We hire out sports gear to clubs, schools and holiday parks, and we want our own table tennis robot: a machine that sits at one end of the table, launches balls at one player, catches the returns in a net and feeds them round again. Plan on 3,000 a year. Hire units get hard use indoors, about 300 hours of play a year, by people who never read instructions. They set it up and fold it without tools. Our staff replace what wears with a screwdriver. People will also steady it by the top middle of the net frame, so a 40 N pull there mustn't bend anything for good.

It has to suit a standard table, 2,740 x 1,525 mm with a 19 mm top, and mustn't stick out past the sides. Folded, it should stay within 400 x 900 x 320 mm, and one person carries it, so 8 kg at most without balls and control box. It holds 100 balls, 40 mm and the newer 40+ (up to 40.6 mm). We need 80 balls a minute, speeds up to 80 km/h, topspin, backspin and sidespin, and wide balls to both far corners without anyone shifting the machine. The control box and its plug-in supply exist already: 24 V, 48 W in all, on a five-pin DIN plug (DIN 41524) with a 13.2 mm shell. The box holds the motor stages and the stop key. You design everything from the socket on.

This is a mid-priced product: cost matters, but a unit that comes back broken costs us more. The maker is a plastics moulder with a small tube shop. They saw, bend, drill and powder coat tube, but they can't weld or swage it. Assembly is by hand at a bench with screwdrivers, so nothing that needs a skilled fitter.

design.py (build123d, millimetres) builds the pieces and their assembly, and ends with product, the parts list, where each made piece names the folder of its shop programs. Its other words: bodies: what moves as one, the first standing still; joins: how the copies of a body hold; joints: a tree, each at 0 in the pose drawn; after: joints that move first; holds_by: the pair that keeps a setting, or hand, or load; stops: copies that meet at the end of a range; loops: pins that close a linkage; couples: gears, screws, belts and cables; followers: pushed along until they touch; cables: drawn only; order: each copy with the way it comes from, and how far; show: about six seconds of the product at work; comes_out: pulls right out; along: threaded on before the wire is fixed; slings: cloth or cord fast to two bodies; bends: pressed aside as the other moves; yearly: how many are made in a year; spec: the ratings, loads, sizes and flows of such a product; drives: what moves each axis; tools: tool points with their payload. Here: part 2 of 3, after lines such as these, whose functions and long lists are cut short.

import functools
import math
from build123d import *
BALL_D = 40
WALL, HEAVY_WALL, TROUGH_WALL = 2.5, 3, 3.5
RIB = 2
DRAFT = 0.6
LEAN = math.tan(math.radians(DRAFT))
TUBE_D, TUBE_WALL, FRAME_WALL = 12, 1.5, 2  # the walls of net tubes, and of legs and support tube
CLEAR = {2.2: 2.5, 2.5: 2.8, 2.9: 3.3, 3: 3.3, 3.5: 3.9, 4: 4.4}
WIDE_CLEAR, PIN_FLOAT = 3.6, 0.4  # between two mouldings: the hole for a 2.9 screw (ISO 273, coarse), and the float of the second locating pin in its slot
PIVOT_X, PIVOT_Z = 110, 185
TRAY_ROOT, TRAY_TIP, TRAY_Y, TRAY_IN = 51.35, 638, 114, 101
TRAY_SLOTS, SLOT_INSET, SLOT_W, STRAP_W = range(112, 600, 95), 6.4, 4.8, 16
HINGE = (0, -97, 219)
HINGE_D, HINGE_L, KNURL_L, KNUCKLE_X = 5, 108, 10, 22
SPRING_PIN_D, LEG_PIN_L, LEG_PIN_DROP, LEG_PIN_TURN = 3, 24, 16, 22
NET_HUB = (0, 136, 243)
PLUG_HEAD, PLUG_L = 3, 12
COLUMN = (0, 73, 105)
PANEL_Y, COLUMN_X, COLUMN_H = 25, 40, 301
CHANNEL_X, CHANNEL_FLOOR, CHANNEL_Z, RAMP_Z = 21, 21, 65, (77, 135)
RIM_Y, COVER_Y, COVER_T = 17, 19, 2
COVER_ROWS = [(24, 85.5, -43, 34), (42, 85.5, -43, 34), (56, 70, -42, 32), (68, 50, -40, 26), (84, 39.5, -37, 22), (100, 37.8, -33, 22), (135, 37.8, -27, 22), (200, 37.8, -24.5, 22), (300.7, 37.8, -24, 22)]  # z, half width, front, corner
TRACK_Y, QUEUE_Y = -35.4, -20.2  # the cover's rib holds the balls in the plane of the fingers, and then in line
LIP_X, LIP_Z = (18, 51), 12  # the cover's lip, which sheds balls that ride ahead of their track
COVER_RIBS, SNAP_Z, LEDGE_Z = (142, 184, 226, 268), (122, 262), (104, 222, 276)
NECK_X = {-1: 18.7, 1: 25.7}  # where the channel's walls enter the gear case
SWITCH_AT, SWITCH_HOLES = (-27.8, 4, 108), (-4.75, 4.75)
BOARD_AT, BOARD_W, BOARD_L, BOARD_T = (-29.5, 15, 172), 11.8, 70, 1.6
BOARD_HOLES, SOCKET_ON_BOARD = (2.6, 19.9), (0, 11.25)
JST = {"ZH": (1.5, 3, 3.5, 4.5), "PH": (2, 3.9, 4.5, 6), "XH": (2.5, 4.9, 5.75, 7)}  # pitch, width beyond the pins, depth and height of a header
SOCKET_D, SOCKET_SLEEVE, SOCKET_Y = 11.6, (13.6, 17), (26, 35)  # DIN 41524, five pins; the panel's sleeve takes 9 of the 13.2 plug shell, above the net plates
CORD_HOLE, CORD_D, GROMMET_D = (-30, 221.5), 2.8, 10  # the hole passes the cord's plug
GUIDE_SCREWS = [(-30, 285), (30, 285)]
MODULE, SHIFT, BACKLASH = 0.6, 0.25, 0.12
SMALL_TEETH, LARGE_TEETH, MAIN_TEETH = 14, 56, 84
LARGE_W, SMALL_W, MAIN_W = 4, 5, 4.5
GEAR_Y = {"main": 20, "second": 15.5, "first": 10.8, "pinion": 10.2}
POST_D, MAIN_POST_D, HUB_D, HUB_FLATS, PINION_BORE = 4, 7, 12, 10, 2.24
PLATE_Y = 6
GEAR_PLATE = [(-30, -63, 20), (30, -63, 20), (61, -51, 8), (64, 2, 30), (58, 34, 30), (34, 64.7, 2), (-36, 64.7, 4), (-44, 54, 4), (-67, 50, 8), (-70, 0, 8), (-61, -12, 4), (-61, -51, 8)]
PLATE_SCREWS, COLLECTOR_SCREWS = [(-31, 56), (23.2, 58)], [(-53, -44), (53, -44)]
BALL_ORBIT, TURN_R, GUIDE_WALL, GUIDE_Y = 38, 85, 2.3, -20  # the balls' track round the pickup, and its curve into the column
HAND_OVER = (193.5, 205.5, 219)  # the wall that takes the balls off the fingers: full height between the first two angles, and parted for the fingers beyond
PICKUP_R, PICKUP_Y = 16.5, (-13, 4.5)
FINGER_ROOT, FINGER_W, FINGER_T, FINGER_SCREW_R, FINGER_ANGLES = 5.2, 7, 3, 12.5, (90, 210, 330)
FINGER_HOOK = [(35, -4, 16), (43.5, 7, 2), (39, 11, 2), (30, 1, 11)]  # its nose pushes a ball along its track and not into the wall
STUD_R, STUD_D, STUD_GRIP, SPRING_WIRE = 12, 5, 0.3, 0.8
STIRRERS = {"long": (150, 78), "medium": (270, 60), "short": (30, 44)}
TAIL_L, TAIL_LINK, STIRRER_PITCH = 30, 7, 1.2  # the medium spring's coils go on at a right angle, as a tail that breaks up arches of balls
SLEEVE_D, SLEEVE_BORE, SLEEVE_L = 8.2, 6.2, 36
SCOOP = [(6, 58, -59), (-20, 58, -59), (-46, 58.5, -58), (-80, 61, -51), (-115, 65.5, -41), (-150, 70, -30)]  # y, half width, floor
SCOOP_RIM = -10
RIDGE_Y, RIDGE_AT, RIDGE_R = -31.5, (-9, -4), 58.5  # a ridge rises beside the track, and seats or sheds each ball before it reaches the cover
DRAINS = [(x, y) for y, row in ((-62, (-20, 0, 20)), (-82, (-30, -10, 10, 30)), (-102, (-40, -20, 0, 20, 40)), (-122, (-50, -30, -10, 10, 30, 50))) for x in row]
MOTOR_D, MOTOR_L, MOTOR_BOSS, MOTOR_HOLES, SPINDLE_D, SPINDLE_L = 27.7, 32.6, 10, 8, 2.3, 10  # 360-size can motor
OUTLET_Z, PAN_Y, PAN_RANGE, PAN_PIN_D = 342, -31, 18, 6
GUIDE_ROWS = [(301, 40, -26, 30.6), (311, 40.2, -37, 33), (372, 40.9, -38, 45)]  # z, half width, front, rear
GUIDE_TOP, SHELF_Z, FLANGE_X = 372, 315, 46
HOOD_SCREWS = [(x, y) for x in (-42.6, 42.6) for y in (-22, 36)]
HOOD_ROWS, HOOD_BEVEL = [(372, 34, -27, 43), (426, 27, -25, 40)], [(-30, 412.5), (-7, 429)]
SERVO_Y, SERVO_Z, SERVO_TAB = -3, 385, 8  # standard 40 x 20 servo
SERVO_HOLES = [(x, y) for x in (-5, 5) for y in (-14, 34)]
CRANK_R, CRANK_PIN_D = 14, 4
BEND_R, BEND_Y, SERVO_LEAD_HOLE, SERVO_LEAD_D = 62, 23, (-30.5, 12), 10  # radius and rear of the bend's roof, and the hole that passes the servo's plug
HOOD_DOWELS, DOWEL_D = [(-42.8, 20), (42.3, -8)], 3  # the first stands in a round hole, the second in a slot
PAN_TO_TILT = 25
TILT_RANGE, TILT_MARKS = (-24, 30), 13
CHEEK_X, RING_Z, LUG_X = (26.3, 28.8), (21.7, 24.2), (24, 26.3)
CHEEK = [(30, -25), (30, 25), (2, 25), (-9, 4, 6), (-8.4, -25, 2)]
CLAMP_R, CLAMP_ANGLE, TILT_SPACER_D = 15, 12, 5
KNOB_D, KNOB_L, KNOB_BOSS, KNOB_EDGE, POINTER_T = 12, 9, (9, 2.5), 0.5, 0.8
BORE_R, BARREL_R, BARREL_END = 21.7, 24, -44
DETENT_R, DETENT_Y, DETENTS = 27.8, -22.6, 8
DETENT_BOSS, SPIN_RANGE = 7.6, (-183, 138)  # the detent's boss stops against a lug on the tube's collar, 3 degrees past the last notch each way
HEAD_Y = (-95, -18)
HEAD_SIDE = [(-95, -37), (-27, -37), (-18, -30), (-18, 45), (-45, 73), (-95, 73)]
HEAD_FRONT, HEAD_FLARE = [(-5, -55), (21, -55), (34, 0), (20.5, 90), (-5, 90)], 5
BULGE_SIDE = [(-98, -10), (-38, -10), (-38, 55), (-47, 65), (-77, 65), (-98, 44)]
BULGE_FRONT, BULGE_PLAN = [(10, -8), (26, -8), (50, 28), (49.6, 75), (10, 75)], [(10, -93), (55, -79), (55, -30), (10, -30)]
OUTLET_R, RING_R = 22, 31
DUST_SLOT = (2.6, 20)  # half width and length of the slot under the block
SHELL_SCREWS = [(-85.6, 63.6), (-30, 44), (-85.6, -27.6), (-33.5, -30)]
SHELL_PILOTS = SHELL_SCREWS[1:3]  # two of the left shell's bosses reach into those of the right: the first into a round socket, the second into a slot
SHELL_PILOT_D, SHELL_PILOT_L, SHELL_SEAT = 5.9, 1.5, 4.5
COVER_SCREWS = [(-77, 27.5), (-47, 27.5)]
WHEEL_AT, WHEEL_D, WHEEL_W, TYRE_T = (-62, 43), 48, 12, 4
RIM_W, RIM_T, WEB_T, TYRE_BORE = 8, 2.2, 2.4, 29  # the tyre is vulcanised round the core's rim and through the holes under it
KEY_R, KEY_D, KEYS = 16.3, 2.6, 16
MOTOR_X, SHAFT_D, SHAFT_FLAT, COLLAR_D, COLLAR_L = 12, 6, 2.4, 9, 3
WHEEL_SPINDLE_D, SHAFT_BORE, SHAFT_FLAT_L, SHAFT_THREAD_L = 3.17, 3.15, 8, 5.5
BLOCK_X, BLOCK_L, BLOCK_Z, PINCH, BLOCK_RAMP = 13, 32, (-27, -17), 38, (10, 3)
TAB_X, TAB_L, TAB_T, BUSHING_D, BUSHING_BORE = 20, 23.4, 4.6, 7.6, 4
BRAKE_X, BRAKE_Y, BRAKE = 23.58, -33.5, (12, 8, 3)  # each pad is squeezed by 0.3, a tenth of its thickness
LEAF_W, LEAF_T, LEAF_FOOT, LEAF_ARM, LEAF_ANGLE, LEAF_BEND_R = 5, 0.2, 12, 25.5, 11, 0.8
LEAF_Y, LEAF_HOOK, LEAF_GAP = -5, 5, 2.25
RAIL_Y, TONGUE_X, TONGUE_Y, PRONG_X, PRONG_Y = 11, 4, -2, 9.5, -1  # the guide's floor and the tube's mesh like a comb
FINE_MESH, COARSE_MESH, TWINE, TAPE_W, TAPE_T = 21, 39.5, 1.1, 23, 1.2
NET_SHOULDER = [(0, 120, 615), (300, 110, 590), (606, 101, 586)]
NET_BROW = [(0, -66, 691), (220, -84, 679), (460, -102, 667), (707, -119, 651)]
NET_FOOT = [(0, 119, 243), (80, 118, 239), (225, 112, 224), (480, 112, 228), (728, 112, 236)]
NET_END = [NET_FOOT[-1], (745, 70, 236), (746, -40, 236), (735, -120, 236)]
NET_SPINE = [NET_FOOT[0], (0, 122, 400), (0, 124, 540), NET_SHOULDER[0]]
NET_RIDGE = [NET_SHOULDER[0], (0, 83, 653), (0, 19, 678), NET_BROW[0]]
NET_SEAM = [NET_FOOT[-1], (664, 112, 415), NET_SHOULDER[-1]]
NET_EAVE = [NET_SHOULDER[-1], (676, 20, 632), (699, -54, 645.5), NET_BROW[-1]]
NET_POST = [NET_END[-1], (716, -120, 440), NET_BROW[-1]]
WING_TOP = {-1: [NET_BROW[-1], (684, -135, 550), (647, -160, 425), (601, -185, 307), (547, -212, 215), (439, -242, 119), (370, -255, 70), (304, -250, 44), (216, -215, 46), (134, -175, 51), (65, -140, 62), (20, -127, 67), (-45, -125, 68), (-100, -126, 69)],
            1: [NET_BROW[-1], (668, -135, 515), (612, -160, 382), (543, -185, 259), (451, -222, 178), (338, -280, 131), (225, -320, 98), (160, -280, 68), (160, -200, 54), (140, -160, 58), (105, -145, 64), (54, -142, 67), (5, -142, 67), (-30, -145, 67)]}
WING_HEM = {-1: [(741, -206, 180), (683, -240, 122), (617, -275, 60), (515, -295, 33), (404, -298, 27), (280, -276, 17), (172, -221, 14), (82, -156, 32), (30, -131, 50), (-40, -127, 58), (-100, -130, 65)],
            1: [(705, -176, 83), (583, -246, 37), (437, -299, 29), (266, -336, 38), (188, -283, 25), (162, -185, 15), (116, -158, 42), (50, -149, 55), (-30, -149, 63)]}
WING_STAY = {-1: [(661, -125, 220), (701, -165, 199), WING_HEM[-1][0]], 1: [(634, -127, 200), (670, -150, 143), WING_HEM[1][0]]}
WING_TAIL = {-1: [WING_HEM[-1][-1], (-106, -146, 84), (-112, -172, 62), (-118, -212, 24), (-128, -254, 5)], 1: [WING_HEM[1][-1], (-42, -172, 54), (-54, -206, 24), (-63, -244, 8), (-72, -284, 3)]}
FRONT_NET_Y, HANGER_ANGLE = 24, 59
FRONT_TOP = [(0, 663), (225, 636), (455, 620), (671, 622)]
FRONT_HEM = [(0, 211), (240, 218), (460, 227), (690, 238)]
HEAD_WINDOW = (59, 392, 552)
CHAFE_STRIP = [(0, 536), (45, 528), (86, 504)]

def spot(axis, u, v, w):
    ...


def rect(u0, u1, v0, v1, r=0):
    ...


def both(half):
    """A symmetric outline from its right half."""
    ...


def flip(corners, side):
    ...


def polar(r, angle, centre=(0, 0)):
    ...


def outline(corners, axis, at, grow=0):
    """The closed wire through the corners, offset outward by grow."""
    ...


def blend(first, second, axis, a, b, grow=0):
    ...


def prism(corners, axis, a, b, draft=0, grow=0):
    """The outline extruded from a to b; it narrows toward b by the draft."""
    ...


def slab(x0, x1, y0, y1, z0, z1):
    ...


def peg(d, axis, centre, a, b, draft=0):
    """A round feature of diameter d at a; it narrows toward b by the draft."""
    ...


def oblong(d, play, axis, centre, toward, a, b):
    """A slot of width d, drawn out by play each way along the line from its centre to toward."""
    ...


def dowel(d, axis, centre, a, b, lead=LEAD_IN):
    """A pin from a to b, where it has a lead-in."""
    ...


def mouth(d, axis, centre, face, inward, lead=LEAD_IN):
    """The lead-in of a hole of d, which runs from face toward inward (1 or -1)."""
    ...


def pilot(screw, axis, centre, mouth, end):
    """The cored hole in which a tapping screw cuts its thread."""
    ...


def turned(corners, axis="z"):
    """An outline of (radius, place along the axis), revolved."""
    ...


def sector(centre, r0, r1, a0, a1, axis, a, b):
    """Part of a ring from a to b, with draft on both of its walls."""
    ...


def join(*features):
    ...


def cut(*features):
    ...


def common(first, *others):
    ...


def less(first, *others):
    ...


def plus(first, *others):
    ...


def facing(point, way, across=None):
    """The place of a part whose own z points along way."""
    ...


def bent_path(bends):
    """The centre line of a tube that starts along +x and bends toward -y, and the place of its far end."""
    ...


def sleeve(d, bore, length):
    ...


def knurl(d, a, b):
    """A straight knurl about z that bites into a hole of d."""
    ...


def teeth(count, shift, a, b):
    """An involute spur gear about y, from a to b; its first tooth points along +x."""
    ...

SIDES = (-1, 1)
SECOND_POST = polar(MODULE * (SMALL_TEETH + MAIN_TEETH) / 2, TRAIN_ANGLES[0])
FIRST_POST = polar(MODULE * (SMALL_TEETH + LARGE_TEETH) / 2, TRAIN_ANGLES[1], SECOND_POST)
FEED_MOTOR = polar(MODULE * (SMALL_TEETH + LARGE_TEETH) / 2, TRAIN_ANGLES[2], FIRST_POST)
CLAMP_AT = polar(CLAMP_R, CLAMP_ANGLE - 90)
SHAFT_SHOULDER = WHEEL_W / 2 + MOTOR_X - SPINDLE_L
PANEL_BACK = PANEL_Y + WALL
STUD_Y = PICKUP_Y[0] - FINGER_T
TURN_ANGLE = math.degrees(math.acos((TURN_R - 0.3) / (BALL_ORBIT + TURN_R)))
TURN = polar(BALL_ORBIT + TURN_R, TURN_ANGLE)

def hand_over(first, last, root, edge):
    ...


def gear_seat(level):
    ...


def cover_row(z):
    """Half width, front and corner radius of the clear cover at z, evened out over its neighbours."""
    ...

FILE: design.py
@functools.cache
def cover_form(wall=0, past=0):
    count, wires = 36, []
    low, high = COVER_ROWS[0][0] - past, COVER_ROWS[-1][0] + past
    for k in range(count + 1):
        z = low + (high - low) * k / count
        half, front, radius = cover_row(z)
        slope = (cover_row(z + 2)[0] - cover_row(z - 2)[0]) / 4
        half, back = half - wall * math.hypot(1, slope), COVER_Y + past
        wires.append(outline(both([(half, back), (half - (back - front) * 1.5 * LEAN * math.hypot(1, slope), front + wall, radius - wall)]), "z", z))
    return Solid.make_loft(wires)


def make_clear_cover():
    edge = COVER_ROWS[-1][1]
    hook = [(edge - COVER_T + 0.05, COVER_Y - 3), (edge - 0.15, COVER_Y - 3), (edge - 0.05, COVER_Y), (edge - 0.15, PANEL_BACK + 0.1), (edge + 1, PANEL_BACK + 0.1), (edge + 1, PANEL_BACK + 0.6), (edge - 0.6, PANEL_BACK + 3), (edge - COVER_T + 0.3, PANEL_BACK + 3)]
    ribs = [prism(rect(-30, 30, z - 0.8, z + 0.8), "y", -30, -14, DRAFT) for z in COVER_RIBS]
    ribs = [less(rib, peg(BALL_D + 2.4, "z", (0, 0.2), 100, 300)) for rib in ribs]
    ribs.append(common(prism(rect(-0.9, 0.9, RAMP_Z[0], 299), "y", -45, -15, DRAFT), prism([(-50, 70), (TRACK_Y, 70), (TRACK_Y, RAMP_Z[0] + 3), (QUEUE_Y, RAMP_Z[1] + 3), (QUEUE_Y, 300), (-50, 300)], "x", -5, 5)))
    track = sector((0, 0), BALL_ORBIT - 0.9, BALL_ORBIT + 0.9, 15, TURN_ANGLE + 1, "y", -45, TRACK_Y)
    ribs += [track, sector(TURN, TURN_R - 0.9, TURN_R + 0.9, 186, 180 + TURN_ANGLE, "y", -45, TRACK_Y), hand_over(HAND_OVER[1] + 1, HAND_OVER[1] + 6.5, -45, STUD_Y - 2)]
    low, _, front, _ = COVER_ROWS[0]
    slope = [(front + 0.1, low + 1), (front + 0.1, low), (TRACK_Y - 1.2, LIP_Z), (TRACK_Y, LIP_Z)]
    lip = prism([*slope, (TRACK_Y, LIP_Z + 2), (front + COVER_T + 0.3, low), (front + COVER_T + 0.3, low + 1)], "x", *LIP_X)
    with BuildPart() as cover:
        add(cover_form())
        cut(less(cover_form(COVER_T, 2), *ribs))
        join(lip, common(track, prism([*slope, (TRACK_Y, low + 1)], "x", *LIP_X)))
        join(*(common(prism(flip(hook, s), "z", z - 6, z + 6), prism(rect(-45, 45, z - 5, z + 5), "y", 14, 32, DRAFT)) for s in SIDES for z in SNAP_Z))
    return cover.part


def make_gear_plate():
    back, outer, inner = PLATE_Y + WALL, BALL_ORBIT + CHANNEL_X, TURN_R - CHANNEL_X
    with BuildPart() as plate:
        add(prism(GEAR_PLATE, "y", PLATE_Y, PANEL_Y, DRAFT))
        cut(prism(GEAR_PLATE, "y", back, PANEL_Y + 1, -DRAFT, -2.2))
        cut(*(prism(flip(rect(x - 0.1, x + GUIDE_WALL + 0.1, 50, 70), s), "y", back, PANEL_Y + 1, -DRAFT) for s, x in NECK_X.items()))
        # The outer wall leads the balls round; the inner wall strips them off the fingers, which pass over its low end
        join(sector((0, 0), outer, outer + GUIDE_WALL, -8, TURN_ANGLE + 0.5, "y", PLATE_Y + 1, GUIDE_Y), sector(TURN, inner - GUIDE_WALL - 0.1, inner - 0.1, 203.7, 180 + TURN_ANGLE + 0.5, "y", PLATE_Y + 1, GUIDE_Y))
        join(less(hand_over(HAND_OVER[0], HAND_OVER[2], PLATE_Y + 1, GUIDE_Y - 4), sector(TURN, TURN_R, 2 * TURN_R, HAND_OVER[1], 240, "y", -30, PICKUP_Y[0] + 1)))
        join(*(peg(6.6, "y", at, back - 1, GEAR_Y[level] - 0.2, 1) for at, level in ((FIRST_POST, "first"), (SECOND_POST, "second"))))
        cut(*(peg(POST_D + 0.15, "y", at, gear_seat(level), PLATE_Y - 1, DRAFT) for at, level in ((FIRST_POST, "first"), (SECOND_POST, "second"))), peg(HUB_D + 0.5, "y", (0, 0), PLATE_Y - 1, 10))
        cut(peg(MOTOR_BOSS + 0.2, "y", FEED_MOTOR, 0, 10), *(peg(CLEAR[2.5], "y", polar(MOTOR_HOLES, a, FEED_MOTOR), 0, 10) for a in (0, 180)))
        cut(*(peg(CLEAR[2.9], "y", at, PLATE_Y - 1, 10) for at in (*PLATE_SCREWS, *COLLECTOR_SCREWS)))
    return plate.part


def make_pinion():
    """Its bore is blind, and stops on the spindle's end."""
    depth = PLATE_Y + SPINDLE_L - GEAR_Y["pinion"]
    with BuildPart() as pinion:
        join(teeth(SMALL_TEETH, SHIFT, 0, SMALL_W - 0.3), peg(5.6, "y", (0, 0), 1, depth + 1.5, DRAFT))
        cut(peg(PINION_BORE, "y", (0, 0), -1, depth), mouth(PINION_BORE, "y", (0, 0), 0, 1, 0.4))
    return pinion.part


def make_transfer_gear():
    with BuildPart() as gear:
        add(teeth(LARGE_TEETH, -SHIFT, 0, LARGE_W))
        cut(turned([(4.8, -1), (14.2, -1), (14, 1.8), (5, 1.8)], "y"))
        join(teeth(SMALL_TEETH, SHIFT, LARGE_W, LARGE_W + SMALL_W))
        cut(peg(POST_D + 0.2, "y", (0, 0), LARGE_W + SMALL_W, -1, DRAFT))
    return gear.part


def hub_flats(grow, a, b):
    return common(peg(HUB_D - 0.5 + 2 * grow, "y", (0, 0), a, b, DRAFT), prism(rect(-8, 8, -HUB_FLATS / 2, HUB_FLATS / 2), "y", a, b, DRAFT, grow))


def make_main_gear():
    """In the column's frame; its hub reaches through the gear plate to the pickup wheel."""
    face = GEAR_Y["main"]
    with BuildPart() as gear:
        add(teeth(MAIN_TEETH, -SHIFT, face, face + MAIN_W))
        cut(turned([(7, face - 1), (22.4, face - 1), (22.2, face + 2), (7.2, face + 2)], "y"))
        join(peg(HUB_D + 0.1, "y", (0, 0), face + 1, -3.8, DRAFT), hub_flats(0, -3.8, PICKUP_Y[0] + 2.1))
        cut(peg(MAIN_POST_D + 0.25, "y", (0, 0), PANEL_Y + 0.5, PICKUP_Y[0], DRAFT))
    return gear.part


def make_pickup_wheel():
    """Each finger lies sunk in a groove that runs from the washer to the rim."""
    front, back = PICKUP_Y
    web = front + RIB
    screws = [polar(FINGER_SCREW_R, a) for a in FINGER_ANGLES]
    studs = [polar(STUD_R, a) for a, _ in STIRRERS.values()]
    grooves = lambda half, floor: [slab(0, 20, STUD_Y - 1, floor, -half, half).rotate(Axis.Y, -a) for a in FINGER_ANGLES]
    with BuildPart() as wheel:
        add(turned([(0, STUD_Y), (PICKUP_R - 0.3, STUD_Y, 0.8), (PICKUP_R, back), (0, back)], "y"))
        cut(less(turned([(0, back + 1), (PICKUP_R - 1.8, back + 1), (PICKUP_R - 2.15, STUD_Y + RIB), (8, STUD_Y + RIB), (7.9, web), (0, web)], "y"), *grooves(FINGER_W / 2 + RIB, web)))
        cut(*grooves(FINGER_W / 2 + 0.05, front), peg(2 * FINGER_ROOT, "y", (0, 0), STUD_Y - 1, front, DRAFT))
        join(peg(HUB_D + 3.4, "y", (0, 0), web, -4, 1), *(peg(5.4, "y", at, web, -4, 1) for at in screws))
        join(*(peg(STUD_D + STUD_GRIP, "y", at, STUD_Y, STUD_Y - 7, DRAFT) for at in studs))
        cut(hub_flats(0.08, -3.8, web), peg(MAIN_POST_D - 0.3, "y", (0, 0), front - 1, web + 1))
        cut(*(pilot(2.2, "y", at, front, -3) for at in screws), *(peg(2.3, "y", at, STUD_Y + RIB + 0.5, STUD_Y - 5, DRAFT) for at in studs))
    return wheel.part


def make_finger():
    half = FINGER_W / 2
    with BuildPart() as finger:
        add(prism([(FINGER_ROOT, -half, 1), (PICKUP_R + 2, -half), *FINGER_HOOK, (PICKUP_R + 2, half, 20), (FINGER_ROOT, half, 1)], "z", 0, FINGER_T))
        with Locations((FINGER_SCREW_R, 0, FINGER_T)):
            Hole(CLEAR[2.2] / 2)
    return finger.part


def make_spring(length, wire=SPRING_WIRE):
    return sleeve(STUD_D + 2 * wire, STUD_D, length)


def make_tailed_spring(length):
    """A straight run of the wire leads from the upright coil to the tail, which points along +x."""
    r, top = (STUD_D + SPRING_WIRE) / 2, length - SPRING_WIRE / 2
    with BuildPart() as spring:
        join(make_spring(length), peg(0.9 * SPRING_WIRE, "y", (r, top), 0, TAIL_LINK))
        join(facing((r - SPRING_WIRE / 2, TAIL_LINK, top + r), (1, 0, 0)) * make_spring(TAIL_L))
    return spring.part


def make_spring_sleeve():
    return sleeve(SLEEVE_D, SLEEVE_BORE, SLEEVE_L)


@functools.cache
def scoop_form(grow=0):
    """The room inside the collector, lofted through arcs."""
    wires = []
    for y, half, floor in SCOOP:
        depth = SCOOP_RIM - floor
        radius = (half**2 + depth**2) / (2 * depth)
        angle = math.degrees(math.acos((radius - depth - 4) / (radius + grow)))
        arc = [spot("y", *polar(radius + grow, t - 90, (0, floor + radius)), y) for t in (-angle, 0, angle)]
        wires.append(Wire([Edge.make_three_point_arc(*arc), Edge.make_line(arc[2], arc[0])]))
    return Solid.make_loft(wires)

def make_collector():
    plan = prism([(80, PLATE_Y), (-80, PLATE_Y), (-80, -132, 6), (0, -154, 200), (80, -132, 6)], "z", SCOOP_RIM, -70)
    flange = common(prism(both([(26, -62.5, 10), (59, -52, 5), (60, SCOOP_RIM - 1)]), "y", 0, PLATE_Y), prism([(PLATE_Y, -70), (PLATE_Y - 2, -70), (PLATE_Y - 3, 0), (PLATE_Y, 0)], "x", -70, 70))
    ridge = less(prism(rect(0, 70, RIDGE_Y - 1.1, RIDGE_Y + 1.1), "z", -62, SCOOP_RIM, DRAFT), peg(2 * RIDGE_R, "y", RIDGE_AT, -60, 0))
    with BuildPart() as scoop:
        join(common(scoop_form(WALL), plan), flange)
        cut(less(scoop_form(), ridge))
        cut(*(peg(3, "z", at, -70, 0) for at in DRAINS), *(peg(CLEAR[2.9], "y", at, 0, 10) for at in COLLECTOR_SCREWS))
    return scoop.part


def make_board():
    with BuildPart() as board:
        with BuildSketch():
            RectangleRounded(BOARD_W, BOARD_L, 1)
            with Locations(*((0, v) for v in BOARD_HOLES)):
                Circle(1.1, mode=Mode.SUBTRACT)
        extrude(amount=BOARD_T)
    return board.part


# Upper guide and pan
def guide_form(grow=0):
    rows = [(z - grow * (k < 2), half, front, rear) for k, (z, half, front, rear) in enumerate(GUIDE_ROWS)]
    return Solid.make_loft([outline(rect(-half, half, front, rear, 4), "z", z, grow) for z, half, front, rear in rows], ruled=True)


def tunnel(grow=0):
    """The bend that turns the queue forward."""
    top = OUTLET_Z + BORE_R
    bend = prism([(-60, 290), (BEND_Y, 290), (BEND_Y - 0.8, top, BEND_R), (-60, top)], "x", -30, 30, grow=grow)
    return common(bend, prism(rect(-22, 22, -15 - 3 * (not grow), 40), "z", COLUMN_H - 1 + grow, 370, DRAFT) if not grow else prism(rect(-22 - grow, 22 + grow, -15, 40), "z", COLUMN_H + 1, 370, DRAFT))


def guide_mouth():
    """The open front, set back on the right for the tilt knob."""
    return prism([(-70, -70), (70, -70), (70, PAN_Y + 3.5), (30, PAN_Y + 3.5), (30, PAN_Y), (-70, PAN_Y)], "z", SHELF_Z, 400, -DRAFT)


def dowel_holes():
    """A round hole and a slot for the dowels of the servo cover."""
    (first, second), span = HOOD_DOWELS, (GUIDE_TOP + 1, GUIDE_TOP - WALL)
    return [peg(DOWEL_D + 0.1, "z", first, *span), oblong(DOWEL_D + 0.1, PIN_FLOAT, "z", second, first, *span)]


def make_upper_guide():
    floor, seat = COLUMN_H + WALL, OUTLET_Z - RING_Z[1] - 0.1
    skirt = blend(rect(-38, 38, PANEL_BACK, GUIDE_ROWS[0][3]), rect(-37.5, 37.5, PANEL_BACK + 0.25, GUIDE_ROWS[0][3] - 0.3), "z", COLUMN_H, 277)
    with BuildPart() as guide:
        join(guide_form(), skirt, prism(rect(-FLANGE_X, FLANGE_X, PAN_Y, 47, 4), "z", GUIDE_TOP, GUIDE_TOP - WALL))
        join(*(peg(6.4, "z", at, GUIDE_TOP - 1, GUIDE_TOP - 11, 1) for at in HOOD_SCREWS))
        cut(guide_form(-WALL), guide_mouth())
        join(tunnel(2.2), prism(rect(-24, 24, -24.9, -23), "z", floor - 1, SHELF_Z, DRAFT), common(peg(PAN_PIN_D + 4.2, "z", (0, PAN_Y), 302, seat, 1), guide_form(-1)))
        join(prism(rect(-0.9, 0.9, PAN_Y + 2, -24), "z", floor, SHELF_Z, DRAFT))
        cut(tunnel(), slab(-21.9, 21.9, -23.1, -10, 295, floor))
        cut(peg(PAN_PIN_D + 0.35, "z", (0, PAN_Y), 318, 310, DRAFT), mouth(PAN_PIN_D + 0.35, "z", (0, PAN_Y), seat, -1), peg(SERVO_LEAD_D, "z", SERVO_LEAD_HOLE, 295, 310))
        cut(common(peg(PAN_PIN_D - 1, "z", (0, PAN_Y), 311, 302, DRAFT), guide_form(-WALL)))
        cut(*dowel_holes())
        cut(*(pilot(2.9, "z", at, GUIDE_TOP, GUIDE_TOP - 12) for at in HOOD_SCREWS), *(peg(CLEAR[2.9], "y", at, 20, 35) for at in GUIDE_SCREWS))
    return guide.part


def hood_form(grow=0):
    (z0, *low), (z1, *high) = HOOD_ROWS
    form = blend(*(rect(-half, half, front, rear, 9) for half, front, rear in (low, high)), "z", z0, z1 + grow, grow)
    return common(form.fillet(7 + grow, form.faces().sort_by(Axis.Z)[-1].edges()), prism([(-35, 360), *HOOD_BEVEL, (55, 435), (55, 360)], "x", -40, 40, grow=grow))


def make_servo_cover():
    flange = both([(9, PAN_Y - 7, 5), (16, PAN_Y, 4), (FLANGE_X, PAN_Y, 4), (FLANGE_X, 47, 4)])
    seats, seat_z = [(x, y + SERVO_Y) for x, y in SERVO_HOLES], SERVO_Z + SERVO_TAB + WALL
    with BuildPart() as hood:
        join(hood_form(), prism(flange, "z", GUIDE_TOP, GUIDE_TOP + WALL), peg(PAN_PIN_D + 4.4, "z", (0, PAN_Y), GUIDE_TOP + 1, GUIDE_TOP + 9, 2))
        cut(hood_form(-WALL))
        join(*(common(peg(6.2, "z", at, HOOD_ROWS[1][0] - 2, seat_z, DRAFT), hood_form(-1)) for at in seats))
        cut(*(pilot(2.9, "z", at, seat_z, seat_z + 20) for at in seats), *(peg(WIDE_CLEAR, "z", at, GUIDE_TOP - 1, GUIDE_TOP + 3) for at in HOOD_SCREWS))
        cut(peg(PAN_PIN_D + 0.25, "z", (0, PAN_Y), GUIDE_TOP - 1, GUIDE_TOP + 7), mouth(PAN_PIN_D + 0.25, "z", (0, PAN_Y), GUIDE_TOP, 1))
        join(*(dowel(DOWEL_D, "z", at, GUIDE_TOP + 1, GUIDE_TOP - WALL) for at in HOOD_DOWELS))
    return hood.part


def make_drive_pin():
    """The servo's crank, about its shaft; the pin points down."""
    with BuildPart() as crank:
        add(prism([(-5.8, -5.5, 5), (5.8, -5.5, 5), (3.2, CRANK_R + 3.2, 3), (-3.2, CRANK_R + 3.2, 3)], "z", 0, 3))
        join(peg(9.8, "z", (0, 0), 3, 13, DRAFT), dowel(CRANK_PIN_D, "z", (0, CRANK_R), 0, -5, 1))
        cut(peg(6, "z", (0, 0), -1, 7.5, DRAFT), peg(CLEAR[3], "z", (0, 0), 7, 10), peg(5.81, "z", (0, 0), 9.5, 14), mouth(5.81, "z", (0, 0), 13, -1, 0.4))
    return crank.part


def make_pivot_guide():
    reach, fork = SERVO_Y + CRANK_R - PAN_Y + PAN_TO_TILT, CRANK_PIN_D / 2 + 0.1
    halves = lambda corners, draft: plus(prism(corners, "y", PAN_TO_TILT, -12, draft), prism(corners, "y", PAN_TO_TILT, 31, draft))
    ring = common(halves(rect(-35, 35, -RING_Z[1], RING_Z[1]), DRAFT), prism(CHEEK, "x", -CHEEK_X[1], CHEEK_X[1]))
    tail = common(prism(rect(-8, 8, RING_Z[1] - 0.2, RING_Z[1] + 3.4), "y", PAN_TO_TILT, reach + 6, DRAFT), prism(both([(7, PAN_TO_TILT), (5.2, reach + 5, 1)]), "z", 20, 30))
    ends = [CLAMP_ANGLE - 90 - t for t in TILT_RANGE[::-1]]
    with BuildPart() as guide:
        add(ring)
        cut(halves(rect(-CHEEK_X[0], CHEEK_X[0], -RING_Z[0], RING_Z[0]), -DRAFT), less(halves(rect(-CHEEK_X[0], CHEEK_X[0], -30, 30), -DRAFT), slab(-40, 40, 12, 40, -40, 40)))
        join(tail, slab(-4.6, 4.6, PAN_TO_TILT - 1.1, PAN_TO_TILT + 1.1, RING_Z[1] - 0.5, GUIDE_TOP - OUTLET_Z - 0.2))
        join(dowel(PAN_PIN_D, "z", (0, PAN_TO_TILT), RING_Z[1], 36, 1), dowel(PAN_PIN_D, "z", (0, PAN_TO_TILT), 1 - RING_Z[1], -31, 1))
        cut(prism(both([(fork, 23), (fork, RING_Z[1] + 2.4), (fork + 1.6, RING_Z[1] + 4)]), "y", reach - 9, reach + 7), peg(TILT_SPACER_D + 0.2, "x", (0, 0), -35, 35))
        # The floor rises out of the bend on a ramp, and its tongue carries the balls across the tilt joint
        cut(prism([(PAN_TO_TILT + 0.5, -21.6), (PAN_TO_TILT + 4, -23.3), (PAN_TO_TILT + 4.1, -26), (35, -26), (35, -21.6)], "x", -CHEEK_X[0], CHEEK_X[0]))
        join(prism(rect(-TONGUE_X, TONGUE_X, 0.15 - RING_Z[1], -0.15 - RING_Z[0]), "y", 13, TONGUE_Y, DRAFT))
        # Rails on the cheeks keep the queue in line
        rails = [common(halves(rect(-27, 27, -1.3, 1.3), DRAFT), prism(flip([(27, RAIL_Y), (BORE_R + 0.15, RAIL_Y), (BORE_R, PAN_TO_TILT), (BORE_R + 2, 30), (27, 30)], s), "z", -2, 2)) for s in SIDES]
        join(*rails)
        # The clamp's slot, whose ends stop the tilt, and the scale beside it
        cut(sector((0, 0), CLAMP_R - 2.3, CLAMP_R + 2.3, *ends, "x", 31, 25), *(peg(4.1, "x", polar(CLAMP_R, a), 25, 31) for a in ends))
        cut(*(slab(CHEEK_X[1] - 0.3, 31, 20.8, 23.4, -0.3, 0.3).rotate(Axis.X, ends[0] + (ends[1] - ends[0]) * k / (TILT_MARKS - 1)) for k in range(TILT_MARKS)))
    return guide.part


# Head
def make_discharge_tube():
    plate, lug = HEAD_Y[1] + 0.2, [(-16, -19.5), (8.4, -19.2, 6), (7, 7, 6), (-16, 12)]
    groove, prong = LEAF_W / 2 + 0.2, prism([(plate, -25), (1, -25), (1, -BORE_R - 1.6), (-7, 1 - BORE_R), (plate, 1 - BORE_R)], "x", -12, 12)
    low, high = (180 + turn for turn in SPIN_RANGE)
    stop = lambda r: [polar(DETENT_BOSS / 2 + 0.05, a + t, polar(u, a)) for a, t, u in ((low, -90, 26), (low, -90, r), (high, 90, r), (high, 90, 26))]
    with BuildPart() as tube:
        add(turned([(BORE_R + 0.3, BARREL_END), (BARREL_R - 0.25, BARREL_END), (BARREL_R, DETENT_Y - 1.6), (DETENT_R, DETENT_Y - 1.5), (DETENT_R, DETENT_Y + 1.3), (BARREL_R, DETENT_Y + 1.6), (BARREL_R, plate + 1), (BORE_R, plate + 1)], "y"))
        join(less(prism(rect(-LUG_X[1], LUG_X[1], -BARREL_R - 0.5, BARREL_R + 0.5, 4), "y", plate, plate + 2.8), peg(2 * BORE_R, "y", (0, 0), -20, 0)))
        join(*(common(prism(lug, "x", s * 23, s * LUG_X[1]), prism(flip([(LUG_X[0] - 0.2, -17), (30, -17), (30, 10), (LUG_X[0] + 0.1, 10)], s), "z", -25, 25)) for s in SIDES))
        # The lug that ends the head's turn; its top slopes like the head's floor, which passes under it
        join(blend(stop(30.4), stop(28.8), "y", DETENT_Y - 1.4, DETENT_Y + 1.2))
        # The roof's tongue, with a notch for the hook of the leaf, and the floor's two prongs
        join(prism(rect(-PRONG_X, PRONG_X, BORE_R, BARREL_R), "y", plate + 2, LEAF_Y + 1, DRAFT))
        cut(prism([(LEAF_Y - 1, BORE_R - 0.4), (LEAF_Y, BORE_R + 0.6), (LEAF_Y, BARREL_R - 0.65), (LEAF_Y - 1, BARREL_R + 0.35), (0, BARREL_R + 0.35), (0, BORE_R - 0.4)], "x", -groove, groove))
        join(*(common(prism(flip(rect(TONGUE_X + 0.4, PRONG_X, -BARREL_R, 0.4 - BORE_R), s), "y", plate + 2, PRONG_Y, DRAFT), prong) for s in SIDES))
        # This rib keeps the head of the clamp's bolt from turning
        join(prism(rect(LUG_X[0] - 2.2, LUG_X[0] + 0.8, CLAMP_AT[1] + 3.4, CLAMP_AT[1] + 5.4), "y", plate + 2, CLAMP_AT[0] + 3.5, DRAFT))
        cut(*(peg(3.2, "y", polar(DETENT_R + 1, 360 * k / DETENTS), -30, -19) for k in range(DETENTS)))
        cut(peg(CLEAR[3], "x", (0, 0), -30, 30), peg(CLEAR[4], "x", CLAMP_AT, 20, 30))
        cut(prism([(BARREL_END - 1, 20), (plate + 3, 20), (plate + 3, BORE_R + 0.02), (plate, BORE_R + 0.02), (BARREL_END - 1, BORE_R + 0.6)], "x", -groove, groove))
    return tube.part


def make_discharge_spring():
    """A leaf that hooks round the end of the tube's tongue at x = 0, lies flat along +x and is then bent up."""
    t, r, knee = LEAF_T, LEAF_BEND_R, (LEAF_FOOT, 0)
    tip = polar(LEAF_ARM, LEAF_ANGLE, knee)
    inner = [(LEAF_HOOK, -LEAF_GAP), (0, -LEAF_GAP, r), (0, 0, r), (*knee, r + t), tip]
    outer = [polar(t, LEAF_ANGLE + 90, tip), (LEAF_FOOT - t * math.tan(math.radians(LEAF_ANGLE / 2)), t, r), (-t, t, r + t), (-t, -LEAF_GAP - t, r + t), (LEAF_HOOK, -LEAF_GAP - t)]
    with BuildPart() as leaf:
        add(prism(inner + outer, "y", -LEAF_W / 2, LEAF_W / 2))
    return leaf.part


def make_knob():
    r, boss, step = KNOB_D / 2, KNOB_BOSS[0] / 2, KNOB_BOSS[1]
    with BuildPart() as knob:
        add(turned([(2, 0), (boss, 0), (boss, step), (r - KNOB_EDGE, step), (r, step + KNOB_EDGE), (r, KNOB_L - KNOB_EDGE), (r - KNOB_EDGE, KNOB_L), (2, KNOB_L)]))
    return knob.part


def make_pointer():
    with BuildPart() as pointer:
        add(prism([(-CLAMP_R - 4, -3.8, 3.5), (3, -5, 4), (8.4, 0, 0.6), (3, 5, 4), (-CLAMP_R - 4, 3.8, 3.5)], "z", 0, POINTER_T))
        cut(peg(CLEAR[4], "z", (0, 0), -1, 2), peg(CLEAR[3], "z", (-CLAMP_R, 0), -1, 2))
    return pointer.part


def softened(form, radius, face_x):
    """The form with all its edges rounded but those of its open side."""
    return form.fillet(radius, [e for e in form.edges() if e.bounding_box().max.X > face_x + 0.01])


@functools.cache
def head_form(grow=0):
    flared = [(u + HEAD_FLARE * (u > 0), v) for u, v in HEAD_FRONT]
    return softened(common(blend(HEAD_FRONT, flared, "y", HEAD_Y[0] - 1, HEAD_Y[1] + 1, grow), prism(HEAD_SIDE, "x", 0, 60, DRAFT, grow)), 4.5 + grow, 0)


@functools.cache
def bulge_form(grow=0):
    return softened(common(prism(BULGE_SIDE, "x", 15, 60, 3, grow), prism(BULGE_FRONT, "y", -105, -30, grow=grow), prism(BULGE_PLAN, "z", -20, 80, grow=grow)), 3.5 + grow, 15)


def dust_slot():
    half, length = DUST_SLOT
    return prism(rect(-half, half, WHEEL_AT[0] - length / 2, WHEEL_AT[0] + length / 2, 1), "z", HEAD_SIDE[0][1] - 1, HEAD_SIDE[0][1] + WALL + 0.2)


def head_shell(bulge, web):
    """What both shells share, drawn as the right one."""
    front, wheel_y = HEAD_Y[0], WHEEL_AT[0]
    rib = lambda corners, x: prism(corners, "x", 40, x, DRAFT)
    slot = rect(wheel_y - TAB_L / 2 - 0.2, wheel_y + TAB_L / 2 + 0.2, BLOCK_Z[0] - 0.1, BLOCK_Z[0] + TAB_T + 0.2)
    ribs = [less(rib(rect(y - 1.3, y + 1.3, -40, top), 0), peg(2 * BARREL_R + 0.3, "y", (0, 0), -50, -20)) for y, top in ((-25.7, 34), (-41.2, 17))]
    ribs += [rib(rect(front + 1, -45.5, -1.1, 1.1), BORE_R), rib(rect(-41, -26, -1.1, 1.1), BRAKE_X + BRAKE[2])]
    ribs += [rib(rect(-41, -26, s * (BRAKE[1] / 2), s * (BRAKE[1] / 2 + 2)), BARREL_R + 0.3) for s in SIDES]
    ribs += [less(prism(slot, "x", BLOCK_X + 0.3, 40, -DRAFT, 1.7), prism(slot, "x", BLOCK_X, 40, DRAFT))]
    ribs += [rib(rect(wheel_y + s * 3.4, wheel_y + s * 5.6, -40, -31.5), 0) for s in SIDES]
    ribs.append(rib(rect(SHELL_SCREWS[3][0] - web, SHELL_SCREWS[3][0] + web, -40, SHELL_SCREWS[3][1]), 0))
    room = plus(head_form(-WALL), bulge_form(-WALL)) if bulge else head_form(-WALL)
    nose = common(turned([(0, front - 3), (OUTLET_R + 2, front - 3), (OUTLET_R + 2.2, front - 0.6), (RING_R, front - 0.4), (RING_R, front + 3), (0, front + 3)], "y"), slab(0, 40, -100, -90, -40, 40))
    with BuildPart() as shell:
        join(head_form(), nose, *([bulge_form()] if bulge else []))
        cut(less(room, *ribs))
        cut(peg(2 * OUTLET_R, "y", (0, 0), front - 5, front + 4.5), peg(2 * BARREL_R + 0.3, "y", (0, 0), HEAD_Y[1] - 4, 0))
        cut(dust_slot())
    return shell.part


def make_left_shell():
    inside = plus(head_form(-1), bulge_form(-1))
    half, behind_seam = head_shell(True, 2.6), slab(-5, 1, *HEAD_Y, -40, 80)
    with BuildPart() as shell:
        add(half)
        join(*(common(peg(SHELL_PILOT_D, "x", at, 0, 52, -DRAFT), inside) for at in SHELL_SCREWS), common(prism(rect(DETENT_Y - 3.5, DETENT_Y + 3.5, -DETENT_BOSS / 2, DETENT_BOSS / 2), "x", DETENT_R + 0.2, 45, -1), inside))
        join(*(dowel(SHELL_PILOT_D, "x", at, 0, 0.1 - SHELL_PILOT_L, 0.5) for at in SHELL_PILOTS))
        cut(*(common(pilot(2.9, "x", at, -SHELL_PILOT_L, 22), plus(head_form(-2.2), behind_seam)) for at in SHELL_SCREWS), peg(3.98, "x", (DETENT_Y, 0), 20, DETENT_R + 5.2))
        mirror(about=Plane.YZ, mode=Mode.REPLACE)
    return shell.part


def motor_vents():
    """Openings through which the wheel fans air round its motor."""
    y, z = WHEEL_AT
    return [prism(rect(y - 6, y + 6, z + s * 10, z + s * 18, 1.5), "x", 45, MOTOR_X - WALL - 1, 1) for s in SIDES]


def make_right_shell():
    half = head_shell(False, 4.2)
    with BuildPart() as shell:
        add(half)
        join(common(peg(MOTOR_D + 5, "x", WHEEL_AT, MOTOR_X - WALL, 45, -DRAFT), head_form(-1)))
        join(*(common(peg(9.8, "x", at, 0, 45, -DRAFT), head_form(-1)) for at in SHELL_SCREWS), *(common(peg(6.4, "x", at, 27, 45, -1), head_form(-1)) for at in COVER_SCREWS))
        cut(peg(MOTOR_D + 0.5, "x", WHEEL_AT, MOTOR_X, 45, -DRAFT), *(peg(6.1, "x", at, SHELL_SEAT, 45, -DRAFT) for at in SHELL_SCREWS))
        cut(peg(SHELL_PILOT_D + 0.1, "x", SHELL_PILOTS[0], -1, SHELL_PILOT_L), oblong(SHELL_PILOT_D + 0.1, PIN_FLOAT, "x", SHELL_PILOTS[1], SHELL_PILOTS[0], -1, SHELL_PILOT_L))
        cut(peg(MOTOR_BOSS + 0.2, "x", WHEEL_AT, 5, 13), *(peg(CLEAR[2.5], "x", polar(MOTOR_HOLES, a, WHEEL_AT), 5, 13) for a in (0, 180)))
        cut(*(peg(WIDE_CLEAR, "x", at, -1, SHELL_SEAT + 1) for at in SHELL_SCREWS), *(peg(CLEAR[2.9], "x", at, 26, 45) for at in COVER_SCREWS), *motor_vents())
    return shell.part


def cord_notch():
    return prism(rect(-45, -34, 31.5, 36.5), "x", 25, 39, 1)


def make_motor_cover():
    with BuildPart() as cover:
        add(bulge_form())
        cut(less(bulge_form(-WALL), *(peg(5.8, "x", at, 25, 52, -DRAFT) for at in COVER_SCREWS)))
        cut(head_form(), cord_notch(), *(pilot(2.9, "x", at, 29, 44) for at in COVER_SCREWS))
    return cover.part


def make_wheel_shaft():
    """Along z from the end that takes the screw; the spindle is pressed into the other, up to a shoulder."""
    length, r, bore = WHEEL_W + COLLAR_L, SHAFT_D / 2, SHAFT_BORE / 2
    with BuildPart() as shaft:
        add(turned([(1.5, 0), (r - 0.3, 0), (r, 0.3), (r, WHEEL_W), (COLLAR_D / 2, WHEEL_W), (COLLAR_D / 2, length), (bore + 0.3, length), (bore, length - 0.3),
                    (bore, SHAFT_SHOULDER), (1.25, SHAFT_SHOULDER), (1.25, SHAFT_THREAD_L), (1.5, SHAFT_THREAD_L)]))
        cut(slab(SHAFT_FLAT, 5, -5, 5, -1, SHAFT_FLAT_L))
    return shaft.part


def make_wheel_core():
    r, w = WHEEL_D / 2 - TYRE_T, WHEEL_W / 2
    half = [(5.2, w), (5.4, WEB_T / 2), (r - RIM_T, WEB_T / 2), (r - RIM_T + 0.1, RIM_W / 2, 0.6), (r - 0.1, RIM_W / 2, 0.6)]
    with BuildPart() as core:
        add(turned([(0, w), *half, (r, 0), *((u, -v, *rest) for u, v, *rest in reversed(half)), (0, -w)]))
        cut(less(peg(SHAFT_D + 0.06, "z", (0, 0), -7, 7), slab(SHAFT_FLAT + 0.04, 5, -5, 5, -8, SHAFT_FLAT_L - w - 0.3)))
        with PolarLocations(KEY_R, KEYS):
            Hole(KEY_D / 2)
    return core.part


def make_tyre():
    r, w, bore, core = WHEEL_D / 2, WHEEL_W / 2, TYRE_BORE / 2, make_wheel_core()
    with BuildPart() as tyre:
        add(turned([(bore + 0.4, -w, 0.6), (r, -w, 1), (r, w, 1), (bore + 0.4, w, 0.6), (bore, 0)]))
        cut(core)
    return tyre.part


def make_friction_block():
    """In the head's frame, under the wheel's axis; its hollow falls to the barrel's floor at both ends."""
    low, high = BLOCK_Z
    floor, hollow = WHEEL_AT[1] - WHEEL_D / 2 - PINCH, BALL_D / 2 + 1
    end, (run, fall) = BLOCK_L / 2, BLOCK_RAMP
    with BuildPart() as block:
        add(prism(rect(-BLOCK_X, BLOCK_X, -end, end, 2), "z", low, high))
        join(prism(rect(-TAB_X, TAB_X, -TAB_L / 2, TAB_L / 2, 1), "z", low, low + TAB_T))
        cut(Pos(0, 0, floor + hollow) * turned([(0, -end), (hollow + fall, -end), (hollow, run - end), (hollow, end - run), (hollow + fall, end), (0, end)], "y"))
    return block.part


def make_block_bushing():
    return sleeve(BUSHING_D, BUSHING_BORE, 2 * BLOCK_X)


def make_brake():
    with BuildPart() as brake:
        with BuildSketch():
            RectangleRounded(*BRAKE[:2], 1)
        extrude(amount=BRAKE[2])
    return brake.part


# Bought parts
def make_screw(d, length, tapping=False):
    head, high = {2.2: (4.2, 1.8), 2.5: (5, 2.1), 2.9: (5.5, 2.4), 3: (5.6, 2.4), 3.5: (6.6, 2.9), 4: (8, 3.1)}[d]
    tip = [(0.1 * d, -length), (d / 2, 0.8 * d - length)] if tapping else [(0.38 * d, -length), (d / 2, 0.12 * d - length)]
    with BuildPart() as screw:
        add(turned([(0, -length), *tip, (d / 2, 0), (head / 2, 0), (head / 2, high, 0.55 * high), (0, high)]))
        cut(*(slab(-0.27 * head, 0.27 * head, -0.06 * head, 0.06 * head, 0.45 * high, 5).rotate(Axis.Z, a) for a in (0, 90)))
    return screw.part


def make_nut(d, flats, high):
    with BuildPart() as nut:
        with BuildSketch():
            RegularPolygon(flats / 2, 6, major_radius=False)
            Circle(d / 2, mode=Mode.SUBTRACT)
        extrude(amount=high)
    return nut.part


def make_lock_nut():
    hexagon = make_nut(4, 7, 3.2)
    with BuildPart() as nut:
        join(hexagon, turned([(2, 3.2), (3.3, 3.2), (3.3, 5, 0.5), (2, 5)]))
    return nut.part


def make_bolt(length):
    with BuildPart() as bolt:
        with BuildSketch():
            RegularPolygon(3.5, 6, major_radius=False)
        extrude(amount=2.8)
        join(peg(4, "z", (0, 0), 0, -length))
    return bolt.part


def make_cap_screw():
    with BuildPart() as screw:
        join(peg(7, "z", (0, 0), 0, 4), peg(4, "z", (0, 0), 0, -20))
        with BuildSketch(Plane.XY.offset(4)):
            RegularPolygon(1.5, 6, major_radius=False)
        extrude(amount=-2.5, mode=Mode.SUBTRACT)
    return screw.part


def make_wing_nut():
    with BuildPart() as nut:
        join(peg(8, "z", (0, 0), 0, 5.2, 8), *(prism(flip([(2.5, 1.9), (7.6, 4.8), (10, 9.2), (6.8, 10.4), (2.5, 5.2)], s), "y", -0.8, 0.8) for s in SIDES))
        cut(peg(4, "z", (0, 0), -1, 11))
    return nut.part


def make_hinge_pin():
    with BuildPart() as pin:
        add(peg(HINGE_D, "z", (0, 0), 0, HINGE_L - KNURL_L))
        chamfer(pin.edges().sort_by(Axis.Z)[0], 0.5)
        join(knurl(HINGE_D, HINGE_L - KNURL_L, HINGE_L))
    return pin.part


def make_spring_pin(length):
    with BuildPart() as pin:
        add(sleeve(SPRING_PIN_D + 0.08, SPRING_PIN_D - 1.2, length))
        cut(slab(0, SPRING_PIN_D, -0.15, 0.15, -1, length + 1))
    return pin.part


def make_grommet():
    bore, neck, rim = CORD_D / 2 + 0.1, GROMMET_D / 2, GROMMET_D / 2 + 1.25
    with BuildPart() as grommet:
        add(turned([(bore, -1.2), (rim, -1.2, 0.6), (rim, 0), (neck, 0), (neck, WALL), (neck + 0.7, WALL), (neck - 0.5, WALL + 1.2), (bore, WALL + 1.2)]))
        cut(slab(0, rim + 1, -0.1, 0.1, -2, WALL + 2))
    return grommet.part


def make_cord_tie():
    with BuildPart() as tie:
        join(sleeve(CORD_D + 2, CORD_D, 2.5), slab(CORD_D / 2 + 0.4, CORD_D / 2 + 4, -1.8, 1.8, 0, 2.5))
    return tie.part


def make_motor(spindle):
    bush = spindle / 2 + 0.05
    with BuildPart() as motor:
        add(turned([(bush, 2.4), (MOTOR_BOSS / 2, 2.4), (MOTOR_BOSS / 2, 0), (MOTOR_D / 2, 0, 1), (MOTOR_D / 2, -MOTOR_L, 1), (4, -MOTOR_L), (4, -MOTOR_L - 2), (bush, -MOTOR_L - 2)]))
        join(*(slab(-1.4, 1.4, s * 10 - 0.25, s * 10 + 0.25, -MOTOR_L - 2, 1 - MOTOR_L) for s in SIDES))
        cut(*(peg(2.5, "z", (s * MOTOR_HOLES, 0), 1, -4) for s in SIDES), *(peg(3, "z", polar(8.5, a), -MOTOR_L - 1, 2 - MOTOR_L) for a in range(0, 360, 60)))
    return motor.part


def make_rotor():
    return dowel(WHEEL_SPINDLE_D, "z", (0, 0), -MOTOR_L - 1.5, SPINDLE_L, 0.2)


def make_feed_rotor():
    with BuildPart() as rotor:
        join(peg(SPINDLE_D, "z", (0, 0), -MOTOR_L - 1.5, 4), knurl(PINION_BORE, 4, SPINDLE_L))
    return rotor.part


def make_servo():
    """From the face that its shaft leaves, upward."""
    with BuildPart() as servo:
        join(prism(rect(-10, 10, -10, 30, 1.5), "z", 0, 36), prism(rect(-9, 9, -17, 37, 1.5), "z", SERVO_TAB, SERVO_TAB + WALL))
        cut(peg(6.1, "z", (0, 0), -1, 5), *(peg(4, "z", at, 0, 12) for at in SERVO_HOLES))
    return servo.part


def make_servo_shaft():
    with BuildPart() as shaft:
        add(peg(5.9, "z", (0, 0), -4.5, 4.9))
        cut(peg(3, "z", (0, 0), -5, 1.5))
    return shaft.part


def make_switch():
    """Subminiature lever switch, drawn pressed; the lever lies toward +x."""
    with BuildPart() as switch:
        add(prism(rect(-4.8, 4.8, -10, 10, 0.6), "z", 0, 6.4))
        join(prism([(4.7, -9), (5.1, -9), (8.15, 9), (8.15, 13), (7.75, 13), (7.75, 9), (4.7, -7)], "z", 1.4, 5), *(slab(-7, -4, v - 0.4, v + 0.4, 2.4, 4) for v in (-8, 0, 8)))
        cut(*(peg(2.4, "z", (-2.5, v), -1, 7) for v in SWITCH_HOLES))
    return switch.part


def make_socket():
    high = SOCKET_Y[1] - BOARD_AT[1]
    with BuildPart() as socket:
        add(peg(SOCKET_D, "z", (0, 0), 0, high))
        cut(*(peg(1.5, "z", polar(3.5, a), high - 9, high) for a in range(0, 181, 45)))
    return socket.part


def make_plug(series, ways):
    """A JST header with its plug in it."""
    pitch, ends, deep, high = JST[series]
    u, v = (pitch * (ways - 1) + ends) / 2, deep / 2
    with BuildPart() as plug:
        join(slab(-u, u, -v, v, 0, high), slab(0.05 - u, u - 0.05, 0.55 - v, v - 0.55, high, high + 2), slab(-0.6, 0.6, v - 0.55, v, high, high + 2))
    return plug.part


def make_plunger():
    with BuildPart() as case:
        add(peg(4.04, "z", (0, 0), 0, -5))
        cut(peg(3.1, "z", (0, 0), 1, -3.4))
    return case.part


def make_detent_ball():
    return Solid.make_sphere(1.5)


def make_ball():
    return Solid.make_sphere(BALL_D / 2)


# The net: twine and tape, lofted along the lines in which they hang
def line(points, side=1):
    """A function from 0..1 to the points of a smooth line."""
    points = [Vector(side * x, y, z) for x, y, z in points]
    edge = Edge.make_spline(points)
    marks = [edge.position_at(k / 60) for k in range(61)]
    return lambda t: marks[k := min(max(int(t * 60), 0), 59)] + (marks[k + 1] - marks[k]) * (t * 60 - k)


def patch(low, high, first, last):
    """The surface between four lines: low and high run along u, first and last along v."""
    corners = lambda u, v: (low(0) * (1 - u) + low(1) * u) * (1 - v) + (high(0) * (1 - u) + high(1) * u) * v
    return lambda u, v: low(u) * (1 - v) + high(u) * v + first(v) * (1 - u) + last(v) * u - corners(u, v)


def band(points, normal, section):
    """A section of (across, out) corners lofted along the points."""
    wires = []
    for k, point in enumerate(points):
        ahead = (points[min(k + 1, len(points) - 1)] - points[max(k - 1, 0)]).normalized()
        across = ahead.cross(Vector(normal)).normalized()
        wires.append(Wire.make_polygon([point + across * u + across.cross(ahead) * v for u, v in section]))
    return Solid.make_loft(wires)


def twine(points, normal, d=TWINE):
    return band(points, normal, [polar(0.6 * d, a) for a in (90, 210, 330)])


def tape(path, normal, width=TAPE_W, steps=12):
    return band([path(k / steps) for k in range(steps + 1)], normal, [(u, v) for u, v, _ in rect(-width / 2, width / 2, -TAPE_T / 2, TAPE_T / 2)])

def mesh(surface, normal, steps=(6, 6)):
    """Fine netting spread over a surface."""
    span = lambda points: sum((b - a).length for a, b in zip(points, points[1:]))
    along = lambda v: [surface(k / steps[0], v) for k in range(steps[0] + 1)]
    up = lambda u: [surface(u, k / steps[1]) for k in range(steps[1] + 1)]
    columns, rows = round(span(along(0.5)) / FINE_MESH), round(span(up(0.3)) / FINE_MESH)
    return [twine(up((k + 0.5) / columns), normal) for k in range(columns)] + [twine(along((k + 0.5) / rows), normal) for k in range(rows)]


def wing(hem, top, normal, steps=24):
    """Netting that narrows toward its tip: the rows follow the hem and end on the upper tape."""
    rungs = [(hem(k / steps), top(k / steps)) for k in range(steps + 1)]
    columns = round(sum((b[1] - a[1]).length for a, b in zip(rungs, rungs[1:])) / FINE_MESH)
    cords = [[hem(u), top(u)] for u in ((k + 0.5) / columns for k in range(columns)) if (top(u) - hem(u)).length > TAPE_W]
    for height in range(FINE_MESH, round((rungs[0][1] - rungs[0][0]).length), FINE_MESH):
        spare = [(b - a).length - height for a, b in rungs]
        last = next(k for k, rest in enumerate([*spare, -1]) if rest < 0)
        row = [a + (b - a).normalized() * height for a, b in rungs[:last]]
        cords.append(row + [top((last - 1 + spare[last - 1] / (spare[last - 1] - spare[last])) / steps)] if last <= steps else row)
    return [twine(cord, normal) for cord in cords]


def make_net(side):
    """The fine netting: rear wall, roof, end and wing."""
    at = lambda points: line(points, side)
    wall = mesh(patch(at(NET_FOOT), at(NET_SHOULDER), at(NET_SPINE), at(NET_SEAM)), (0, 1, 0))
    roof = mesh(patch(at(NET_SHOULDER), at(NET_BROW), at(NET_RIDGE), at(NET_EAVE)), (0, 0.4, 1))
    end = mesh(patch(at(NET_END), at(NET_EAVE), at(NET_SEAM), at(NET_POST)), (side, 0.3, 0))
    seams = [twine([at(edge)(k / 12) for k in range(13)], (0.3 * side, 1, 1), d) for edge, d in ((NET_FOOT, 0.8), (NET_SEAM, 2), (NET_EAVE, TWINE))]
    return Compound(wall + roof + end + seams + wing(at([NET_END[-1], *WING_HEM[side]]), at(WING_TOP[side]), (0.1 * side, -1, 0.65)))


def make_binding(side):
    at = lambda points: line(points, side)
    front = (0.1 * side, -1, 0.65)
    caps = [end * peg(TUBE_D + 0.6, "z", (0, 0), -40, 9) for end in TUBE_END]
    hung = [less(band, *caps) for band in (tape(at(NET_BROW), (0, -0.6, 1)), tape(at(WING_TOP[side]), front, steps=32))]
    tapes = [tape(at(NET_FOOT), (0, 1, 0)), tape(at(NET_END), (side, 0, 0)), tape(at([(x, 121, z) for x, z in CHAFE_STRIP]), (0, 1, 0), 20, 5)]
    tapes += [tape(at(WING_HEM[side]), front, steps=32), tape(at(WING_STAY[side]), (0.3 * side, -1, 0.2), 18, 4), tape(at(WING_TAIL[side]), (0, -0.1, 1), steps=10)]
    return Compound([solid for band in hung + tapes for solid in band.solids()])


def make_front_net(side):
    """Coarse netting that a fast ball pushes through, with a window round the head."""
    top, hem = (line([(x, FRONT_NET_Y, z) for x, z in points], side) for points in (FRONT_TOP, FRONT_HEM))
    surface = lambda u, v: hem(u) * (1 - v) + top(u) * v
    columns, rows = round(FRONT_TOP[-1][0] / COARSE_MESH), round((FRONT_TOP[1][1] - FRONT_HEM[1][1]) / COARSE_MESH)
    window_u = HEAD_WINDOW[0] / FRONT_TOP[-1][0]
    low, high = ((z - FRONT_HEM[0][1]) / (FRONT_TOP[0][1] - FRONT_HEM[0][1]) for z in HEAD_WINDOW[1:])
    cords = []
    for u in ((k + 0.5) / columns for k in range(columns)):
        cords += [[surface(u, a), surface(u, b)] for a, b in ([(0, low), (high, 1)] if u < window_u else [(0, 1)])]
    for v in ((k + 0.4) / rows for k in range(rows)):
        start = window_u * (low < v < high)
        cords.append([surface(start + (1 - start) * k / 8, v) for k in range(9)])
    tapes = [less(tape(path, (0, 1, 0)), HANGER[side] * peg(TUBE_D + 0.8, "z", (0, 0), -25, 25)) for path in (top, hem, lambda t: surface(1, t))]
    tapes.append(tape(lambda t: hem(1) + Vector(side * t * (PIVOT_X + TRAY_TIP - FRONT_HEM[-1][0]), 0, 4 * t), (0, 1, 0), STRAP_W, 1))
    return Compound([twine(cord, (0, 1, 0), 1.7) for cord in cords] + tapes)


def skirt_loop(start=0, end=1):
    """Webbing round a tray's skirt, through a slot of its rim."""
    inside = rect(-SLOT_INSET + 1.9, -0.1, -0.45, 40, 0.4)
    return less(prism(inside, "y", -STRAP_W / 2, STRAP_W / 2, grow=end * TAPE_T), prism(inside, "y", -STRAP_W, STRAP_W, grow=start * TAPE_T))


def make_net_strap():
    with BuildPart() as strap:
        join(skirt_loop(), slab(-2 - TAPE_T, -2 + TAPE_T, -STRAP_W / 2, STRAP_W / 2, 40.5, 60))
    return strap.part


def make_tube_strap():
    """Wound twice round the skirt in use; it opens to hold a curved tube in the folded tray."""
    closure = slab(0.5, 1.8, 1 - STRAP_W / 2, STRAP_W / 2 - 1, 10, 30)
    return plus(skirt_loop(0, 0.96), skirt_loop(1.04, 2), closure)


def make_carrying_strap():
    """Tucked under the tray, with its half of the buckle."""
    with BuildPart() as strap:
        join(skirt_loop(), prism([(-2, -0.8), (-20, -6), (-102, -15.5), (-102, -16.7), (-20, -7.2), (-2, -2)], "y", -STRAP_W / 2, STRAP_W / 2))
        join(prism([(-98, -14), (-128, -17.4, 2), (-127, -23, 2), (-97, -19.6)], "y", -STRAP_W / 2 - 3, STRAP_W / 2 + 3))
    return strap.part


def make_net_sleeve(bends, start):
    """Webbing over the outer part of a tube, closed over its plug; in the tube's frame."""
    path, end = bent_path(bends)
    r = TUBE_D / 2 + 0.1
    with BuildPart() as cover:
        with BuildSketch(Plane(path.position_at(start), z_dir=path.tangent_at(start))):
            Circle(r + TAPE_T)
            Circle(r, mode=Mode.SUBTRACT)
        sweep(path=path.trim(start, 1))
        join(end * turned([(r, 0), (r + TAPE_T, 0), (r + TAPE_T, PLUG_HEAD + TAPE_T, 2), (1.8, PLUG_HEAD + TAPE_T), (1.8, PLUG_HEAD), (r, PLUG_HEAD, 0.8)]))
    return cover.part


# Places
UP, DOWN, FRONT, BACK, LEFT, RIGHT = (0, 0, 1), (0, 0, -1), (0, -1, 0), (0, 1, 0), (-1, 0, 0), (1, 0, 0)
C = Pos(COLUMN)
H = C * Pos(0, PAN_Y - PAN_TO_TILT, OUTLET_Z)
M = Pos(HINGE)
N = Pos(NET_HUB)
BOARD = C * facing(BOARD_AT, FRONT, RIGHT)
SERVO = C * Pos(0, SERVO_Y, SERVO_Z)
